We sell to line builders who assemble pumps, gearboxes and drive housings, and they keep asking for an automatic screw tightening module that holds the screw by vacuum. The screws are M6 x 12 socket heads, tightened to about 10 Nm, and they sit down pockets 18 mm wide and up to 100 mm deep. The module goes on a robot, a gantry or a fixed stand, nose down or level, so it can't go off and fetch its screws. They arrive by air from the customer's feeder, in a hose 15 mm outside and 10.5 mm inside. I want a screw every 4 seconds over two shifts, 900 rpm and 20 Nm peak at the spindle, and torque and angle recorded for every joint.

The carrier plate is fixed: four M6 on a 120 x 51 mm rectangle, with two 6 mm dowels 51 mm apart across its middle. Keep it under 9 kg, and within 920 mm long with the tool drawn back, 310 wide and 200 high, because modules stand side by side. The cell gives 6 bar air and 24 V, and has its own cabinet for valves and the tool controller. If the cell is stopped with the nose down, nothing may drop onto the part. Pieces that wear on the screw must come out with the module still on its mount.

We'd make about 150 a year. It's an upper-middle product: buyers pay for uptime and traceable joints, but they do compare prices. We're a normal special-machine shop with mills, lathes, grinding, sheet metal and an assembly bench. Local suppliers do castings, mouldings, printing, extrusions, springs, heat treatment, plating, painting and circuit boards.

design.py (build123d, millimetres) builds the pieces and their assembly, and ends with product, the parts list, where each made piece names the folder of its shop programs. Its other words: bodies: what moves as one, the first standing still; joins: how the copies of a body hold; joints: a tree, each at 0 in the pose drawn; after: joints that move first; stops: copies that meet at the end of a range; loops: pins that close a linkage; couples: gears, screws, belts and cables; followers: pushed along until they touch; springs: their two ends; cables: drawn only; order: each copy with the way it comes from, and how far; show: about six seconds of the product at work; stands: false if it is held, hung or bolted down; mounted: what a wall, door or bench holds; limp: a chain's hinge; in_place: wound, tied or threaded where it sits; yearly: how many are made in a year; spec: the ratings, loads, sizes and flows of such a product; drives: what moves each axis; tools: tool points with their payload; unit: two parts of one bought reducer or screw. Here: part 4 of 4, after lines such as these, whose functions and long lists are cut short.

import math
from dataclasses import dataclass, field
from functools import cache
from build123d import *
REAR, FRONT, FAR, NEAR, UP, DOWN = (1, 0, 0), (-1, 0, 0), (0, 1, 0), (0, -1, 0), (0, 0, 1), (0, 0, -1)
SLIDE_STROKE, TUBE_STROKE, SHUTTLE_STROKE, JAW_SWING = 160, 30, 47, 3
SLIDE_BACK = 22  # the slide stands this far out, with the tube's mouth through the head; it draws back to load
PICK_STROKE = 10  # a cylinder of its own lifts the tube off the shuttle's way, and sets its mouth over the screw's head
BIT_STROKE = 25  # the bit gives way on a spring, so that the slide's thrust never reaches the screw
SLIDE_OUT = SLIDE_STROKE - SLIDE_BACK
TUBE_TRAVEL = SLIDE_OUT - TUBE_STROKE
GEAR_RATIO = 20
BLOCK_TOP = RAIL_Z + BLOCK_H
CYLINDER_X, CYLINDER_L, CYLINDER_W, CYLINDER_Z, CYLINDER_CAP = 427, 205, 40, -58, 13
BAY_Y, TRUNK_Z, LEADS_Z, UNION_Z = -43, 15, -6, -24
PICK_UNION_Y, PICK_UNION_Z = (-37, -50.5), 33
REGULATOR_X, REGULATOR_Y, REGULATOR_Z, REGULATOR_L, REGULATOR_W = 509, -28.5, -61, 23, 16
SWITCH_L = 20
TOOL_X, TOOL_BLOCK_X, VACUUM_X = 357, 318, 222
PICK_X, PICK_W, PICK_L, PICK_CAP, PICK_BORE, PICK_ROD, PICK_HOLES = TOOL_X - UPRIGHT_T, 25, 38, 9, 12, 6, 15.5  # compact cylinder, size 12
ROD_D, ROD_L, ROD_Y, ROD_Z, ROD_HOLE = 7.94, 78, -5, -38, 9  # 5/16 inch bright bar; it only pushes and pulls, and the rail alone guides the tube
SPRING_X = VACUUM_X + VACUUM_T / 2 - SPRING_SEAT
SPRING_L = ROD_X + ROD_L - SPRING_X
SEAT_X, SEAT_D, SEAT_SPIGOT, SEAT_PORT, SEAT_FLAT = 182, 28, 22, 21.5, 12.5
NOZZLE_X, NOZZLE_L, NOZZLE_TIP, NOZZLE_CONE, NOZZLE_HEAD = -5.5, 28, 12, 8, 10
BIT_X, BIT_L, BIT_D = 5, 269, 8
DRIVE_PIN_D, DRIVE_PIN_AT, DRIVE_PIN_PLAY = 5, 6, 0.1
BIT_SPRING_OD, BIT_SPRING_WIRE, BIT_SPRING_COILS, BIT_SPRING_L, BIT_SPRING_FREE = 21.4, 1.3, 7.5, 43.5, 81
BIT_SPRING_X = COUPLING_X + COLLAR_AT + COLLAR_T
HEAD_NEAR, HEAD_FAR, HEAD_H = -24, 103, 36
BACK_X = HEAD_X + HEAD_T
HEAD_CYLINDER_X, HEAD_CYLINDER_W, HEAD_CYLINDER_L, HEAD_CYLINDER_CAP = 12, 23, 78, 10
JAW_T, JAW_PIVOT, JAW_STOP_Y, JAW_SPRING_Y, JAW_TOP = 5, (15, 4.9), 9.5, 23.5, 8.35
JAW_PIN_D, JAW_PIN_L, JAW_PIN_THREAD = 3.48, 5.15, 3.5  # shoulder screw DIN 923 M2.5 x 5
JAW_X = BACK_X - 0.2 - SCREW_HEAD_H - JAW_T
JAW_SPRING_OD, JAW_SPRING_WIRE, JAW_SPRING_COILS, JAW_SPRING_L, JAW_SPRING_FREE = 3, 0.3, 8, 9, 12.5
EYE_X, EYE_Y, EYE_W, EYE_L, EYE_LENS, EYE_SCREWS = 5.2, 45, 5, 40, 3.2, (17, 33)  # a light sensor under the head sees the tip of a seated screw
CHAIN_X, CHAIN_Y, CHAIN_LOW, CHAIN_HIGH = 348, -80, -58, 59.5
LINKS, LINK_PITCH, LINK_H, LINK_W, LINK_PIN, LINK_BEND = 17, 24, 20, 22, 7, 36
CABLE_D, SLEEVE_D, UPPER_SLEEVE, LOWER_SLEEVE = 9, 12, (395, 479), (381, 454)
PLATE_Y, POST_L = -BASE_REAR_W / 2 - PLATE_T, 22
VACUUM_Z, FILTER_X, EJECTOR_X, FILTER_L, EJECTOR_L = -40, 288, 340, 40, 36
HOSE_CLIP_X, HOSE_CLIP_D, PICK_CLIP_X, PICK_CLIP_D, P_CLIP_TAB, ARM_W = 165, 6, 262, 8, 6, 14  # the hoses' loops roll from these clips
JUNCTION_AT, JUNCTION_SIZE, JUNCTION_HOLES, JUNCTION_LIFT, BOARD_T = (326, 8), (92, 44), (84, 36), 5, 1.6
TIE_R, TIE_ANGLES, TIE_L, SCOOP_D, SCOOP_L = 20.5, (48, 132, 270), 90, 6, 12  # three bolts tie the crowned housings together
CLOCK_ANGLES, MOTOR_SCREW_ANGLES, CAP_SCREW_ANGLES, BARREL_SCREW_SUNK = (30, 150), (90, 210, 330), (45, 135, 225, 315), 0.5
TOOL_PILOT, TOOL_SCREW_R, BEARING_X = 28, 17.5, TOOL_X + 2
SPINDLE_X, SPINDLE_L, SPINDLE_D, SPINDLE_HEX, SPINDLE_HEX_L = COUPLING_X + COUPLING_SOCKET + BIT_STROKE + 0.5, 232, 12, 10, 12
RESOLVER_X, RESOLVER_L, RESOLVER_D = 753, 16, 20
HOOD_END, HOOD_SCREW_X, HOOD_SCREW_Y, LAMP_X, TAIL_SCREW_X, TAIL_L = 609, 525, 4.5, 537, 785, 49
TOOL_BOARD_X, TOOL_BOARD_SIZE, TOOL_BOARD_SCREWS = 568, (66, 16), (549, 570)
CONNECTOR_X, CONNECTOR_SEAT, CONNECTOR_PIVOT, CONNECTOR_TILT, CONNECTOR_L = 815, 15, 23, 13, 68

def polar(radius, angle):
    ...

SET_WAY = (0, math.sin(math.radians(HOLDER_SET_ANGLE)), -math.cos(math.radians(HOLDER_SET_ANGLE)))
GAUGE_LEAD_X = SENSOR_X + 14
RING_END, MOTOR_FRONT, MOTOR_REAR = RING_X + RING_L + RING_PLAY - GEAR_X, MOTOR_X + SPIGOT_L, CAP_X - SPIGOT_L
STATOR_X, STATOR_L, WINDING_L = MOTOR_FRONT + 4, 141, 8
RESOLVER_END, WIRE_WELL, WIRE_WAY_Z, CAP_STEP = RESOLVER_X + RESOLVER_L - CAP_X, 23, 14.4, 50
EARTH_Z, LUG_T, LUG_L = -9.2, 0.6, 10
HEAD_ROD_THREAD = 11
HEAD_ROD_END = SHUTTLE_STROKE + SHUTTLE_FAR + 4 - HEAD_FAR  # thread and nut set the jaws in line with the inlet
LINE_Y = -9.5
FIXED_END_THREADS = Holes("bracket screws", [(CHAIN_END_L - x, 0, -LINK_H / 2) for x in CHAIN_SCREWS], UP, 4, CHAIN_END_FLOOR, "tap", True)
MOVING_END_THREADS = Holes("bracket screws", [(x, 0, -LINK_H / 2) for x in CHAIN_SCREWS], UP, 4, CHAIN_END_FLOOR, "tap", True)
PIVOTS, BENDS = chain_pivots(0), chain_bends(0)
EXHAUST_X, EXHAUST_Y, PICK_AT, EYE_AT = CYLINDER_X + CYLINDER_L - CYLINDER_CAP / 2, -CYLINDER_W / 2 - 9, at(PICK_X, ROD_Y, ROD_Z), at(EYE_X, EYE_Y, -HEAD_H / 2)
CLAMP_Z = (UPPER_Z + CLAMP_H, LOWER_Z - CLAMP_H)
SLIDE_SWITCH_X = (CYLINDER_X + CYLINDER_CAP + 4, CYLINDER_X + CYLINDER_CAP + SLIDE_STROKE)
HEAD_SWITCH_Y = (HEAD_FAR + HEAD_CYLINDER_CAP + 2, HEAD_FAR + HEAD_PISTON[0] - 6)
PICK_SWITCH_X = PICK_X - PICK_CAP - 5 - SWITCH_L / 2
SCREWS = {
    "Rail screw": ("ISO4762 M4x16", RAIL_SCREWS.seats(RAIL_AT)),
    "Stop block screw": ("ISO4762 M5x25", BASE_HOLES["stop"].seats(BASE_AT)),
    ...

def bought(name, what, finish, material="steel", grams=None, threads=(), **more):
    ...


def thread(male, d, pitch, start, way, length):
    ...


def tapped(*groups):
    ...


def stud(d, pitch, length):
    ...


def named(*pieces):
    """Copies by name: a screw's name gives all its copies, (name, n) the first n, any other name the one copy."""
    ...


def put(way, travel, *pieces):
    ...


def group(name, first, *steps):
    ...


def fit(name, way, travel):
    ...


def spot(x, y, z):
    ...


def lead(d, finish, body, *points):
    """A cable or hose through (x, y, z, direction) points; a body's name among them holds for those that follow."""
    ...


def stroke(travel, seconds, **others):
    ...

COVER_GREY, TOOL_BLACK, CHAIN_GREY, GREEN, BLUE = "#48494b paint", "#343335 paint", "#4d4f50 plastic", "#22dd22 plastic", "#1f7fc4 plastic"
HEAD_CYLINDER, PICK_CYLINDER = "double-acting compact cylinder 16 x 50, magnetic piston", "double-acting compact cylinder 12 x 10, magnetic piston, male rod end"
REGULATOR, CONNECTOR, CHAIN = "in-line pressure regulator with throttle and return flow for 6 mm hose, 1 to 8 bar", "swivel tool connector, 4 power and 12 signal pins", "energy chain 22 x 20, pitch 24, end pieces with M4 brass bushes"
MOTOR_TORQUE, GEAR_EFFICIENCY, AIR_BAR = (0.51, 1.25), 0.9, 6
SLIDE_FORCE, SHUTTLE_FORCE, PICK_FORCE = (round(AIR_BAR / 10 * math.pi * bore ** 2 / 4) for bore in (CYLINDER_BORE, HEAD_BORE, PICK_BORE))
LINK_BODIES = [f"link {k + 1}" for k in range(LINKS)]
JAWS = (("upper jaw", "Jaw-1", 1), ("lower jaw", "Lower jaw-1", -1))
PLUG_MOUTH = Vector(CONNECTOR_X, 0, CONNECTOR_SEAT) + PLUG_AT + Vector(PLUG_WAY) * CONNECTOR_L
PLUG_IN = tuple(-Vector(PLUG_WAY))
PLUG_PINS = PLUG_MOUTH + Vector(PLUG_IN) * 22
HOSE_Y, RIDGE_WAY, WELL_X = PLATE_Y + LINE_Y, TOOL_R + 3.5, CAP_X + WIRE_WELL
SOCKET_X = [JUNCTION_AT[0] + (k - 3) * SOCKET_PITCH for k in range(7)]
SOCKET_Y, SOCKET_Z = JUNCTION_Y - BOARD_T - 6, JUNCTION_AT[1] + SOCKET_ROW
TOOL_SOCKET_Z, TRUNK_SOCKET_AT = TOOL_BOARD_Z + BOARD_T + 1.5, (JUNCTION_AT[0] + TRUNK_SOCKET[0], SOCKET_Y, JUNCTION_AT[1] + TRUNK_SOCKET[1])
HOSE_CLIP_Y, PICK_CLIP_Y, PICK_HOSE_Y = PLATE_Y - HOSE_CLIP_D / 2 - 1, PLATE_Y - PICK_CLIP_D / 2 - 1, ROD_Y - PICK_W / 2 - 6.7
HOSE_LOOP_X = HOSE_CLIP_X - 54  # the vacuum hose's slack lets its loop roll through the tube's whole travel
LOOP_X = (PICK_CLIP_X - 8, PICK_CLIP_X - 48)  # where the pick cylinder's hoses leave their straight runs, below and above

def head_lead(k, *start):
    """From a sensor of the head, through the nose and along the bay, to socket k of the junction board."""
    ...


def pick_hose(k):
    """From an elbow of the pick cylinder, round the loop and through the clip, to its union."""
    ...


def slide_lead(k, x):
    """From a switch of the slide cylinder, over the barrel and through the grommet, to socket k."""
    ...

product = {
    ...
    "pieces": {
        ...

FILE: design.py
        **bought("Head rod", HEAD_CYLINDER, "chrome", grams=22, threads=[thread(True, 5, 0.8, (0, HEAD_ROD_END, 0), NEAR, HEAD_ROD_THREAD)]),
        **bought("Jaw pin", "shoulder screw DIN 923 M2.5 x 5", "steel", threads=[thread(True, 2.5, 0.45, (0, 0, 0), FRONT, JAW_PIN_THREAD)]),
        **bought("Screw sensor", "diffuse light sensor 5 x 5 x 40, side-looking, range 20 mm, 24 V PNP", "nickel", "brass", 5),
        **bought("Cover post", "hexagon spacer M4 x 22, male and female", "nickel", "brass", threads=stud(4, 0.7, 6) + [thread(False, 4, 0.7, (0, 0, POST_L), DOWN, 9)]),
        **bought("Board spacer", "hexagon spacer M3 x 5, male and female", "nickel", "brass", threads=stud(3, 0.5, 4) + [thread(False, 3, 0.5, (0, 0, JUNCTION_LIFT), DOWN, JUNCTION_LIFT - 1)]),
        **bought("Vacuum filter", "in-line vacuum filter for 6 mm hose", "white plastic", "PC", 12),
        **bought("Ejector", "vacuum ejector, nozzle 0.7, with silencer", "black plastic", "acetal (POM)", 20, [thread(False, 5, 0.8, (9, LINE_Y, -6), UP, 4)]),
        **bought("Vacuum switch", "vacuum switch M5, 24 V PNP", "black plastic", "PA6", 6, stud(5, 0.8, 3)),
        **bought("Fixed chain end", CHAIN, CHAIN_GREY, "PA6-GF30", threads=tapped(FIXED_END_THREADS)), **bought("Moving chain end", CHAIN, CHAIN_GREY, "PA6-GF30", threads=tapped(MOVING_END_THREADS)),
        **bought("Chain link", CHAIN, CHAIN_GREY, "PA6-GF30"),
        **bought("Upper sleeve", "cable protection sleeve 12 x 9", GREEN, "rubber"), **bought("Lower sleeve", "cable protection sleeve 12 x 9, short", GREEN, "rubber"),
        **{name: {"bought": size} for name, size in {
            "Locknut": "ISO4035 M8", "Rod nut": "ISO4035 M5", "Pick nut": "ISO4035 M5", "Regulator nut": "ISO4032 M3", "Stop washer": "ISO7089 M8", "Post washer": "DIN137 M4", "Clamp nut": "ISO4032 M4", "Mount dowel": "ISO2338 5x20", "Dowel": "ISO2338 4x12",
            "Head dowel": "ISO2338 3x8", "Housing dowel": "ISO2338 3x8", "Rod clip": "DIN6799 6", "Spindle clip": "DIN6799 9", "Board washer": "NYLON M2.5", "Nose insert": "INSERT M4x8",
            "Spindle bearing inner": "BEARING 6901", "Spindle bearing outer": "BEARING 6901", "Motor bearing inner": "BEARING 608", "Motor bearing outer": "BEARING 608"}.items()},
        **{name: {"bought": size, "finish": "blackened steel"} for name, (size, _) in SCREWS.items()},
        **bought("Tie screw", "mounting bolt M3 x 80 for compact cylinders", "blackened steel", threads=[thread(True, 3, 0.5, (0, 0, -80), UP, 18)]),
        **bought("Pick screw", "mounting bolt M3 x 45 for compact cylinders", "blackened steel", threads=[thread(True, 3, 0.5, (0, 0, -45), UP, 18)]),
        **bought("Tie bolt", f"long socket cap screw M3 x {TIE_L}", "zinc steel", threads=[thread(True, 3, 0.5, (0, 0, -TIE_L), UP, 18)]),
    },
    "bodies": {
        "frame": ["Base-1"],
        "carriage": named("Tool carriage", "Guide block-2", "Tool block screw", "Slide rod", "Floating joint", "Locknut-2", "Pick cylinder", "Pick screw", ("Pick elbow", 2), "Cylinder switch-5", "Switch screw-5",
                          "Dowel-1", "Tool screw", ("Housing dowel", 2), "Tie bolt", "Barrel screw",
                          "Front housing", "Sensor housing", "Gear housing", "Motor housing", "Rear cap", ("Spindle bearing outer", 2), ("Motor bearing outer", 2), "Retaining ring", "Preload washer", "Earth lug", "Earth screw", "Torque transducer",
                          "Transducer screw", "Lead grommet", "Gear ring", "Motor stator", "Resolver stator", "Tool board", ("Board washer", 2), "Tool board screw", "Ridge", "Hood", "Hood screw", "Lamp window",
                          "Tail cover", "Tail screw", "Connector collar", "Connector elbow", "Upper chain bracket", "Leg screw", "Moving chain end", "Upper chain screw", ("Clamp half", 2),
                          ("Clamp nut", 2), "Upper clamp screw", "Upper sleeve"),
        "pusher": named("Pick rod", "Pick nut", "Pick washer", "Push rod", "Rod clip", "Tube spring"),
        "vacuum": named("Vacuum carriage", "Guide block-1", "Vacuum block screw", "Flanged bush", "Vacuum seat", "Seat set screw", "Bit seal", "Vacuum elbow", "Vacuum tube", "Nozzle", "Tube nut"),
        "spindle": named("Output spindle", ("Spindle bearing inner", 2), "Spindle clip", "Gear carrier", "Drive pin", "Spring seat", "Bit spring"),
        "bit": named("Bit coupling", "Bit", "Bit set screw"),
        "rotor": named("Rotor shaft", "Motor rotor", "Gear sun", ("Motor bearing inner", 2), "Resolver rotor"),
        "shuttle": named("Shuttle", "Head rod", "Rod nut", ("Jaw pin", 3), "Jaw spring"),
        **{body: [jaw] for body, jaw, _ in JAWS},
        **{body: [f"Chain link-{k + 1}"] for k, body in enumerate(LINK_BODIES)},
    },
    "joins": [
        *[[a, b, "press"] for a, b in (
            ("Mount dowel-1", "Base-1"), ("Dowel-1", "Front housing-1"), ("Dowel-2", "Head bracket-1"), ("Head dowel-1", "Back plate-1"), ("Head dowel-2", "Back plate-1"),
            ("Housing dowel-1", "Front housing-1"), ("Housing dowel-2", "Sensor housing-1"), ("Flanged bush-1", "Vacuum seat-1"), ("Bit seal-1", "Vacuum seat-1"), ("Regulator collet-2", "Regulator-1"),
            ("Regulator collet-1", "Regulator-1"), ("Lead grommet-1", "Sensor housing-1"), ("Drive pin-1", "Output spindle-1"), ("Nose insert-1", "Nose-1"), ("Nose insert-2", "Nose-1"),
            *[(f"Spindle bearing inner-{k}", "Output spindle-1") for k in (1, 2)], *[(f"Motor bearing inner-{k}", "Rotor shaft-1") for k in (1, 2)])],
        # Round seats take retaining compound. Removable thread locker on all screws, and sealant on the tube's thread, are not listed
        *[[a, b, "glue"] for a, b in (("Motor stator-1", "Motor housing-1"), ("Motor rotor-1", "Rotor shaft-1"), ("Resolver stator-1", "Rear cap-1"), ("Resolver rotor-1", "Rotor shaft-1"),
                                      ("Nozzle-1", "Vacuum tube-1"), ("Ridge-1", "Motor housing-1"), ("Lamp window-1", "Hood-1"), ("Nameplate-1", "Near cover-1"))],
        ["Upper sleeve-1", "Clamp half-1", "clamp"], ["Lower sleeve-1", "Clamp half-4", "clamp"],
    ],
    "joints": [
        {"name": "slide", "type": "slide", "on": "frame", "moves": "carriage", "at": spot(TOOL_BLOCK_X, 0, BLOCK_TOP), "axis": FRONT, "range": [-SLIDE_BACK, SLIDE_OUT]},
        {"name": "pick", "type": "slide", "on": "carriage", "moves": "pusher", "at": spot(PICK_X - PICK_L, ROD_Y, ROD_Z), "axis": REAR, "range": [0, PICK_STROKE]},
        {"name": "tube", "type": "slide", "on": "pusher", "moves": "vacuum", "at": spot(VACUUM_X, ROD_Y, ROD_Z), "axis": REAR, "range": [0, TUBE_STROKE]},
        {"name": "spindle", "type": "hinge", "on": "carriage", "moves": "spindle", "at": spot(BEARING_X, 0, 0), "axis": FRONT},
        {"name": "bit", "type": "slide", "on": "spindle", "moves": "bit", "at": spot(SPINDLE_X + DRIVE_PIN_AT, 0, 0), "axis": REAR, "range": [0, BIT_STROKE]},
        {"name": "rotor", "type": "hinge", "on": "carriage", "moves": "rotor", "at": spot(MOTOR_FRONT, 0, 0), "axis": FRONT},
        {"name": "shuttle", "type": "slide", "on": "frame", "moves": "shuttle", "at": spot(HEAD_CYLINDER_X, SHUTTLE_STROKE, 0), "axis": NEAR, "range": [0, SHUTTLE_STROKE],
         "after": {"slide": -SLIDE_BACK, "pick": PICK_STROKE}},
        *[{"name": body, "type": "hinge", "on": "shuttle", "moves": body, "at": spot(JAW_X + JAW_T / 2, SHUTTLE_STROKE + JAW_PIVOT[0], s * JAW_PIVOT[1]), "axis": [-s, 0, 0], "range": [0, JAW_SWING]}
          for body, _, s in JAWS],
        *[{"name": f"pivot {k + 1}", "type": "hinge", "on": (["frame"] + LINK_BODIES)[k], "moves": body, "at": spot(PIVOTS[k][0], CHAIN_Y, PIVOTS[k][1]), "axis": FAR, "limp": True,
           "range": [round(-2 - BENDS[k], 1), round(LINK_BEND - BENDS[k], 1)]} for k, body in enumerate(LINK_BODIES)],
    ],
    "loops": [{"between": [LINK_BODIES[-1], "carriage"], "at": spot(CHAIN_X, CHAIN_Y, CHAIN_HIGH), "axis": FAR}],
    # The slide ends in its cylinder's air cushions. The shuttle's loading end is its cylinder's own cap.
    "stops": [*[{"joint": "slide", "at": end, "between": ["Slide rod-1", "Slide cylinder-1"]} for end in (-SLIDE_BACK, SLIDE_OUT)],
              *[{"joint": "pick", "at": end, "between": ["Pick rod-1", "Pick cylinder-1"]} for end in (0, PICK_STROKE)],
              {"joint": "tube", "at": 0, "between": ["Vacuum carriage-1", "Rod clip-1"]}, {"joint": "shuttle", "at": SHUTTLE_STROKE, "between": ["Shuttle-1", "Head housing-1"]},
              {"joint": "bit", "at": 0, "between": ["Bit coupling-1", "Drive pin-1"]}, {"joint": "bit", "at": BIT_STROKE, "between": ["Bit coupling-1", "Spring seat-1"]},
              *[{"joint": body, "at": angle, "between": [jaw, other]} for body, jaw, _ in JAWS for angle, other in ((0, "Jaw pin-3"), (JAW_SWING, "Shuttle-1"))]],
    "couples": [{"follows": "rotor", "drive": "spindle", "ratio": GEAR_RATIO, "between": ["Gear sun-1", "Gear carrier-1"], "unit": True}],
    "followers": [{"joint": "tube", "between": ["Vacuum carriage-1", "Stop screw-1"], "toward": -1}],
    "springs": [{"copy": "Tube spring-1", "from": ["vacuum", spot(SPRING_X, ROD_Y, ROD_Z)], "to": ["pusher", spot(SPRING_X + SPRING_L, ROD_Y, ROD_Z)]},
                {"copy": "Bit spring-1", "from": ["bit", spot(BIT_SPRING_X, 0, 0)], "to": ["spindle", spot(BIT_SPRING_X + BIT_SPRING_L, 0, 0)]},
                {"copy": "Jaw spring-1", **{end: [body, spot(JAW_X + JAW_T / 2, SHUTTLE_STROKE + JAW_SPRING_Y, s * JAW_SPRING_L / 2)] for end, (body, _, s) in zip(("to", "from"), JAWS)}}],
    "drives": [  # the cylinders are rated by their push at 6 bar; they pull 16, 25 and 14 per cent less
        {"joint": "slide", "by": ["Slide cylinder-1", "Slide rod-1"], "rated": SLIDE_FORCE, "peak": SLIDE_FORCE, "speed": 400},
        {"joint": "pick", "by": ["Pick cylinder-1", "Pick rod-1"], "rated": PICK_FORCE, "peak": PICK_FORCE, "speed": 100},
        {"joint": "spindle", "by": ["Motor stator-1", "Motor rotor-1"], "speed": 5400, **{key: round(torque * GEAR_RATIO * GEAR_EFFICIENCY, 1) for key, torque in zip(("rated", "peak"), MOTOR_TORQUE)}},
        {"joint": "shuttle", "by": ["Head cylinder-1", "Head rod-1"], "rated": SHUTTLE_FORCE, "peak": SHUTTLE_FORCE, "speed": 250},
    ],
    "tools": [{"on": "Bit-1", "at": spot(BIT_X, 0, 0), "payload_kg": 0.005}],
    # The tool controller, the valves and the two-channel stop, which cuts motor power and dumps the air, stand in the cell's cabinet.
    # The stop also vents the check valve's pilot, which traps the air on the slide's rod side, so that the slide cannot fall.
    # The ejector's air branches off ahead of the dump valve, through a valve that stays open without power, so that the mouth keeps its screw.
    # The module works behind the cell's guard. The shuttle comes in only on the signals of the slide's rear switch, the pick switch and the screw sensor;
    # the slide goes out only on those of the shuttle's home switch and the vacuum switch.
    # Motor power, 3 phases up to 230 V, 7 A peak, fused in the tool controller: tool cable, chain, swivel connector, motor leads, stator. There is no brake.
    # Protective earth: tool cable, swivel connector, earth lead, ring lug on its own screw in the rear cap.
    # 12 V, 60 mA and data from the tool controller: tool cable, swivel connector, signal lead, tool board; the board feeds the gauge bridge and the lamp.
    # Resolver, 7 V at 10 kHz from the tool controller's resolver converter: three screened pairs in the tool cable, swivel connector, resolver lead.
    # 24 V, 0.2 A from the sequence controller: trunk connector, fused junction board; its seven inputs are the screw sensor, two head switches, the pick switch, the vacuum switch and two slide switches.
    # Air, 6 bar: the cabinet's hoses plug into the regulator, which feeds the slide's rear port by the exhaust valve, the check valve and its pilot, the head's elbows,
    # the pick unions, and the air union, which feeds the ejector; the vacuum runs by filter and hose to the seat.
    "cables": [  # the tool cable runs on from the lower sleeve to the cabinet, and the cabinet's hoses and the feed hose are left out
        lead(CABLE_D, "black rubber", "frame", (LOWER_SLEEVE[1], CHAIN_Y, CLAMP_Z[1], FRONT), (LOWER_SLEEVE[0], CHAIN_Y, CLAMP_Z[1], FRONT), (CHAIN_X + 10, CHAIN_Y, CHAIN_LOW, FRONT),
             *[item for body, a, b in zip(LINK_BODIES, PIVOTS, PIVOTS[1:]) for item in (body, ((a[0] + b[0]) / 2, CHAIN_Y, (a[1] + b[1]) / 2, ((b[0] - a[0]) / LINK_PITCH, 0, (b[1] - a[1]) / LINK_PITCH)))],
             "carriage", (CHAIN_X + 10, CHAIN_Y, CHAIN_HIGH, REAR), (UPPER_SLEEVE[0], CHAIN_Y, CLAMP_Z[0], REAR), (UPPER_SLEEVE[1], CHAIN_Y, CLAMP_Z[0], REAR),
             (647, CHAIN_Y, CLAMP_Z[0], REAR), (698, CHAIN_Y / 2, 60, (0.3, 0.95, 0)), (*PLUG_MOUTH, PLUG_IN), (*PLUG_PINS, PLUG_IN)),  # from the upper sleeve to the connector
        lead(1.8, "#b5c21e plastic", "carriage", (*(PLUG_PINS + Vector(0, -1, 3)), PLUG_IN), (CONNECTOR_X + 3.5, -1, 26, DOWN), (CONNECTOR_X - 12, 0, EARTH_Z + 3, FRONT), (WELL_X + LUG_L, 0, EARTH_Z + 2.3, FRONT)),
        lead(4, "red plastic", "carriage", (*(PLUG_PINS + Vector(0, 2, 0)), PLUG_IN), (CONNECTOR_X, 2, 26, DOWN), (CONNECTOR_X - 12, 2, 2, FRONT), (WELL_X + 12, 1, 2, FRONT),
             (WELL_X + 2, 0, 8.3, (-0.5, 0, 0.87)), (WELL_X - 7, 0, WIRE_WAY_Z, FRONT), (STATOR_X + STATOR_L, 0, WIRE_WAY_Z, FRONT)),
        lead(2.5, "grey plastic", "carriage", (*(PLUG_PINS + Vector(0, -2, 0)), PLUG_IN), (CONNECTOR_X, -2, 26, DOWN), (CONNECTOR_X - 12, -2, 2, FRONT), (WELL_X + 12, -3, 2, FRONT), (WELL_X + 1, -3.5, 15, UP),
             (WELL_X - 8, -3.5, RIDGE_WAY, FRONT), (HOOD_END + 10, -4, RIDGE_WAY, FRONT), (TOOL_BOARD_X + TOOL_BOARD_SIZE[0] / 2, -4, TOOL_SOCKET_Z, FRONT)),
        lead(3, "grey plastic", "carriage", (*(PLUG_PINS + Vector(0, 0, -3.2)), PLUG_IN), (CONNECTOR_X - 3.5, 0, 26, DOWN), (CONNECTOR_X - 12, 0, 6, FRONT), (WELL_X + 14, 4, 5.5, FRONT),
             (RESOLVER_X + RESOLVER_L, 6, 3, FRONT)),
        lead(1.8, "grey plastic", "carriage", (GAUGE_LEAD_X - 1, 0, 8.5, UP), (GAUGE_LEAD_X - 0.5, 0, 19, UP), (GAUGE_LEAD_X + 9, 0, RIDGE_WAY, REAR), (HOOD_SCREW_X + 4, 0, RIDGE_WAY, REAR),
             (TOOL_BOARD_X - TOOL_BOARD_SIZE[0] / 2, 3, TOOL_SOCKET_Z, REAR)),
        head_lead(0, (EYE_X, EYE_Y + EYE_L, -(HEAD_H + EYE_W) / 2, FAR), (16, 95, -22, REAR), (38, 66, -32, NEAR)),
        head_lead(1, (BACK_X, HEAD_SWITCH_Y[0], 0, NEAR), (33, 98, -5, NEAR), (42, 66, -22, NEAR)),
        head_lead(2, (BACK_X, HEAD_SWITCH_Y[1], 0, NEAR), (28, 136, 0, NEAR), (36, 98, -2, NEAR), (45, 66, -20, NEAR)),
        lead(2.5, "black rubber", "carriage", (PICK_SWITCH_X, ROD_Y, ROD_Z + PICK_W / 2 - 1.6, FRONT), (PICK_X - PICK_L - 2, ROD_Y, ROD_Z + PICK_W / 2 - 1.6, FRONT), (LOOP_X[0], PICK_HOSE_Y, ROD_Z + 11, FRONT),
             "frame", (LOOP_X[1], PICK_CLIP_Y, PICK_UNION_Z - 2.7, REAR), (PICK_CLIP_X + 5, PICK_CLIP_Y, PICK_UNION_Z - 2.7, REAR), (PICK_CLIP_X + 30, -52, 22, REAR), (SOCKET_X[3], -56.5, SOCKET_Z + 10, DOWN),
             (SOCKET_X[3], SOCKET_Y, SOCKET_Z, FAR)),
        lead(2.5, "black rubber", "frame", (EJECTOR_X + 9, HOSE_Y, VACUUM_Z - 20, DOWN), (EJECTOR_X - 2, -47, -68, FRONT), (SOCKET_X[4], -54, -50, UP), (SOCKET_X[4], -56.5, SOCKET_Z - 10, UP),
             (SOCKET_X[4], SOCKET_Y, SOCKET_Z, FAR)),
        slide_lead(5, SLIDE_SWITCH_X[0] + SWITCH_L), slide_lead(6, SLIDE_SWITCH_X[1]),
        lead(3.5, "grey plastic", "frame", (CYLINDER_X - 10, BAY_Y, TRUNK_Z, FRONT), (400, BAY_Y, TRUNK_Z, FRONT), (TRUNK_SOCKET_AT[0] + 16, -55, TRUNK_SOCKET_AT[2], FRONT), (*TRUNK_SOCKET_AT, FAR)),
        pick_hose(0), pick_hose(1),
        lead(6, BLUE, "frame", (REGULATOR_X + REGULATOR_L + 2.5, REGULATOR_Y - REGULATOR_W / 2, REGULATOR_Z, REAR), (EXHAUST_X - 16, EXHAUST_Y, CYLINDER_Z, REAR)),
        lead(6, BLUE, "frame", (CYLINDER_X - 15, BAY_Y, UNION_Z, FRONT), (EJECTOR_X + EJECTOR_L, HOSE_Y, VACUUM_Z, FRONT)),
        lead(6, BLUE, "frame", (EJECTOR_X, HOSE_Y, VACUUM_Z, FRONT), (FILTER_X + FILTER_L, HOSE_Y, VACUUM_Z, FRONT)),

        lead(6, BLUE, "frame", (FILTER_X, HOSE_Y, VACUUM_Z, FRONT), (HOSE_CLIP_X + 10, HOSE_CLIP_Y, VACUUM_Z, FRONT), (HOSE_LOOP_X, HOSE_CLIP_Y, VACUUM_Z, FRONT),
             "vacuum", (SEAT_X - 22, -SEAT_FLAT - 7.7, 0, REAR), (SEAT_X + SEAT_PORT - 16, -SEAT_FLAT - 7.7, 0, REAR)),
    ],
    "order": [
        {"put": ["Base-1"]}, put(UP, 30, "Rail"), put(UP, 30, "Rail screw"),
        # Each carriage is pressed against its block's reference side and screwed down on the bench, and then runs onto the rail.
        group("seat", ["Vacuum seat"], put(REAR, 30, "Flanged bush"), put(REAR, 30, "Bit seal"), put(NEAR, 10, "Vacuum elbow")),
        group("vacuum carriage", ["Guide block-1"], put(UP, 30, "Vacuum carriage"), put(UP, 20, "Vacuum block screw"), fit("seat", FRONT, 30), put(UP, 20, "Seat set screw"), put(REAR, 30, "Tube spring")),
        fit("vacuum carriage", REAR, 260),
        group("output", ["Output spindle"], put(UP, 20, "Spindle clip"), put(FRONT, 90, "Spindle bearing inner-2", "Spindle bearing outer-2"), put(FRONT, 90, "Spindle bearing inner-1", "Spindle bearing outer-1")),
        group("gear", ["Gear housing"], put(FRONT, 60, "Gear ring", "Gear carrier", "Gear sun")),
        # Both motor bearings are pressed on the bench, with the shaft's other end on the anvil; they shut the rotor in its stator.
        group("stator", ["Motor housing"], put(REAR, 175, "Motor stator")),
        group("motor", ["Rotor shaft"], put(FRONT, 185, "Motor rotor"), put(FRONT, 40, "Motor bearing inner-1", "Motor bearing outer-1"), fit("stator", REAR, 205),
              put(REAR, 40, "Motor bearing inner-2", "Motor bearing outer-2")),
        group("cap", ["Rear cap"], {"put": ["Earth lug-1"], "path": [[0, 0, 3], [-50, 0, 0]]}, put(UP, 40, "Earth screw"), put(FRONT, 40, "Resolver stator"), put(FRONT, 20, "Preload washer")),
        group("hood", ["Hood"], put(UP, 10, "Lamp window")),
        group("nutrunner", ["Front housing"], fit("output", FRONT, 200), put(FRONT, 70, "Retaining ring"), put(FRONT, 20, "Dowel-1"), put(REAR, 80, "Torque transducer"), put(NEAR, 20, "Transducer screw-1"),
              put(FAR, 20, "Transducer screw-2"), put(REAR, 20, "Housing dowel-1"), put(REAR, 60, "Sensor housing"), put(REAR, 20, "Housing dowel-2"), fit("gear", REAR, 40), put(REAR, 100, "Tie bolt"),
              fit("motor", REAR, 50), put(REAR, 20, "Resolver rotor"), fit("cap", REAR, 40),
              *[put((0, *polar(1, angle)), 15, f"Barrel screw-{k + 1}") for k, angle in enumerate(MOTOR_SCREW_ANGLES + CAP_SCREW_ANGLES)],
              put(UP, 10, "Lead grommet", ("Board washer", 2)), put(UP, 20, "Tool board"), put(UP, 20, "Tool board screw"), put(UP, 20, "Ridge"), fit("hood", UP, 20), put(UP, 20, "Tail cover"),
              put(UP, 20, "Hood screw", "Tail screw"), put(UP, 20, "Connector collar", "Connector elbow"),
              put(FRONT, 70, "Spring seat"), put(FRONT, 70, "Bit spring"), put(FRONT, 40, "Bit coupling"), put(UP, 25, "Drive pin")),
        group("pick cylinder", ["Pick cylinder", "Pick rod"], put(REAR, 30, "Cylinder switch-5"), put(UP, 10, "Switch screw-5"), put(NEAR, 10, ("Pick elbow", 2))),
        group("tool carriage", ["Guide block-2"], put(UP, 30, "Tool carriage"), put(UP, 30, "Tool block screw"), fit("pick cylinder", FRONT, 60), put(FRONT, 60, "Pick screw"),
              put(FRONT, 20, "Pick nut"), put(FRONT, 20, "Pick washer"), fit("nutrunner", REAR, 120), put(FRONT, 30, "Tool screw")),
        fit("tool carriage", REAR, 200), put(FRONT, 100, "Push rod"), put(UP, 14, "Rod clip"),
        group("regulator", ["Regulator bracket"], put(NEAR, 20, "Regulator", "Regulator knob", "Throttle knob", ("Regulator collet", 2)), put(NEAR, 30, "Regulator screw"), put(FAR, 10, ("Regulator nut", 2))),
        group("cylinder", ["Slide cylinder", "Slide rod"], put(REAR, 200, ("Cylinder switch", 2)), put(FAR, 10, "Switch screw-1", "Switch screw-2"),
              put(FRONT, 40, "Cylinder mount"), put(FRONT, 30, "Cylinder screw"), put(FRONT, 30, "Locknut-2"), put(FRONT, 30, "Floating joint"),
              put(REAR, 130, "Slot nut"), fit("regulator", DOWN, 30), put(DOWN, 20, "Slot nut screw"),
              put(NEAR, 20, "Exhaust valve", "Check valve"), put(REAR, 30, "Trunk connector", "Air union", ("Pick union", 2), "Grommet")),
        # The floating joint is spun into the carriage as the cylinder comes in; the head's rod is spun into the shuttle in the same way
        fit("cylinder", REAR, 90), put(DOWN, 30, "Mount dowel"), put(DOWN, 30, "Mount screw"),
        group("bracket", ["Head bracket"], put(UP, 20, "Dowel-2"), put(UP, 20, "Head holder"), put(DOWN, 70, "Holder screw"), put(REAR, 30, "Guide bush"), put(tuple(-Vector(SET_WAY)), 20, "Guide set screw")),
        fit("bracket", UP, 30), put(NEAR, 30, "Tenon screw-1"), put(FAR, 30, "Tenon screw-2"),
        group("stop screw", ["Stop screw"], put(FRONT, 30, "Locknut-1"), put(FRONT, 30, "Stop washer")),
        group("stop", ["Stop block"], fit("stop screw", REAR, 30)), fit("stop", UP, 30), put(DOWN, 30, "Stop block screw"),
        put(UP, 30, "Tube nut"), put(FRONT, 320, "Bit"), put(UP, 20, "Bit set screw"),  # the nut is held before the seat until the tube screws through it
        group("tube", ["Vacuum tube"], put(FRONT, 30, "Nozzle")), fit("tube", FRONT, 200),
        group("head", ["Head housing"],
              group("shuttle", ["Shuttle"], put(REAR, 20, "Jaw", "Lower jaw"), put(REAR, 20, "Jaw spring"), put(REAR, 20, ("Jaw pin", 3))), fit("shuttle", REAR, 30),
              group("head cylinder", ["Head cylinder", "Head rod"], put(NEAR, 15, "Rod nut")), fit("head cylinder", FAR, 30), put(FAR, 90, "Tie screw"), put(UP, 10, ("Head elbow", 2)), put(FAR, 80, "Cylinder switch-3"), put(FAR, 40, "Cylinder switch-4"),
              put(REAR, 10, "Switch screw-3", "Switch screw-4"), put(DOWN, 10, "Screw sensor"), put(DOWN, 20, "Sensor screw")),
        group("back plate", ["Back plate"], put(FRONT, 20, ("Head dowel", 2)), put(REAR, 20, "Feed inlet"), put(REAR, 20, "Inlet screw")),
        fit("back plate", FRONT, 70), put(FRONT, 20, "Back plate screw"), fit("head", FRONT, 30), put(REAR, 15, "Back end screw"), put(FRONT, 20, "Face plate"), put(FRONT, 30, "Face screw", "Face end screw"),
        group("service plate", ["Service plate"], put(NEAR, 10, "Post washer"), put(NEAR, 20, "Cover post", ("Board spacer", 4)), put(NEAR, 20, "Junction board"), put(NEAR, 20, "Junction screw"), put(NEAR, 20, "Vacuum filter", "Ejector"),
              put(NEAR, 20, "Hose clip", "Pick hose clip"), put(NEAR, 20, "Unit screw"), put(DOWN, 10, "Vacuum switch")),
        put(UP, 90, "Upper chain bracket"), put(NEAR, 20, "Leg screw"), fit("service plate", NEAR, 40), put(NEAR, 20, "Plate screw"),
        group("nose", ["Nose"], put(NEAR, 20, "Nose insert-1"), put(FAR, 20, "Nose insert-2")), fit("nose", UP, 130),
        # The far cover opens the tube nut, the bit's seal and the stop. The near cover opens the bay: it slides back inside the chain brackets, and the chain's lower run lifts clear of its post screw.
        {"put": ["Far cover-1"], "path": [[0, 8, 0], [0, 0, 130]]}, put(FAR, 20, "Short nose screw", "Far cover screw"), put(NEAR, 60, "Near cover"), put(NEAR, 50, "Long nose screw", "Near cover screw"), put(NEAR, 10, "Nameplate"),
        put(NEAR, 30, "Lower chain bracket"), put(NEAR, 20, "Foot screw"), put(DOWN, 20, "Fixed chain end"), put(UP, 10, "Lower chain screw"),
        *[{"put": [link], "in_place": "opened"} for link in named(("Chain link", LINKS), "Moving chain end")], put(DOWN, 10, "Upper chain screw"),
        put(UP, 20, "Clamp half-2"), put(UP, 20, "Upper sleeve"), put(UP, 20, "Clamp half-1"), put(UP, 30, "Upper clamp screw"), put(DOWN, 10, ("Clamp nut", 2)),
        put(DOWN, 20, "Clamp half-3"), put(DOWN, 20, "Lower sleeve"), put(DOWN, 20, "Clamp half-4"), put(UP, 30, "Lower clamp screw"), put(DOWN, 10, "Clamp nut-3", "Clamp nut-4"),
    ],
    "show": [  # draw back, bring the screw in, set the mouth over it, strip the jaws off it, go out, tighten under the bit's spring, return
        *[stroke(-SLIDE_BACK * k / 2, 0.2, pick=PICK_STROKE * k / 2) for k in (1, 2)],
        {"move": {"shuttle": SHUTTLE_STROKE}, "seconds": 0.6},
        {"move": {"pick": 0}, "seconds": 0.4},
        {"move": {"shuttle": SHUTTLE_STROKE - 2, "upper jaw": JAW_SWING - 1, "lower jaw": JAW_SWING - 1}, "seconds": 0.3},
        {"move": {"shuttle": 0, "upper jaw": 0, "lower jaw": 0}, "seconds": 0.5},
        *[stroke(travel, 0.12) for travel in range(13 - SLIDE_BACK, TUBE_TRAVEL + 1, 13)],
        *[stroke(TUBE_TRAVEL + TUBE_STROKE * k / 3, 0.15, spindle=120 * k, bit=TUBE_STROKE * k / 3 - BIT_X - 1) for k in (1, 2, 3)],
        {"move": {"spindle": 2520, "bit": 9}, "seconds": 1.4, "steady": True},
        *[stroke(SLIDE_OUT * k / 12, 0.11, bit=0) for k in range(11, -1, -1)],
    ],
    "spec": {"grams": 8200,
             "volts": 24,  # the sensors' supply; the motor has its own
             "mates": [["Base-1", "M6"]],
             "flows": [{"of": "air", "bar": 1, "in": spot(NOZZLE_X + 2, 0, 0), "out": spot(SEAT_X + SEAT_PORT - 14, -SEAT_FLAT - 7.7, 0)}],
             "loads": [{"joint": "spindle", "newton_metres": 20}, {"on": "Bit-1", "newtons": SLIDE_FORCE, "way": REAR, "at": spot(BIT_X, 0, 0)}]},
    "stands": False,
    "mounted": ["Base-1"],
}
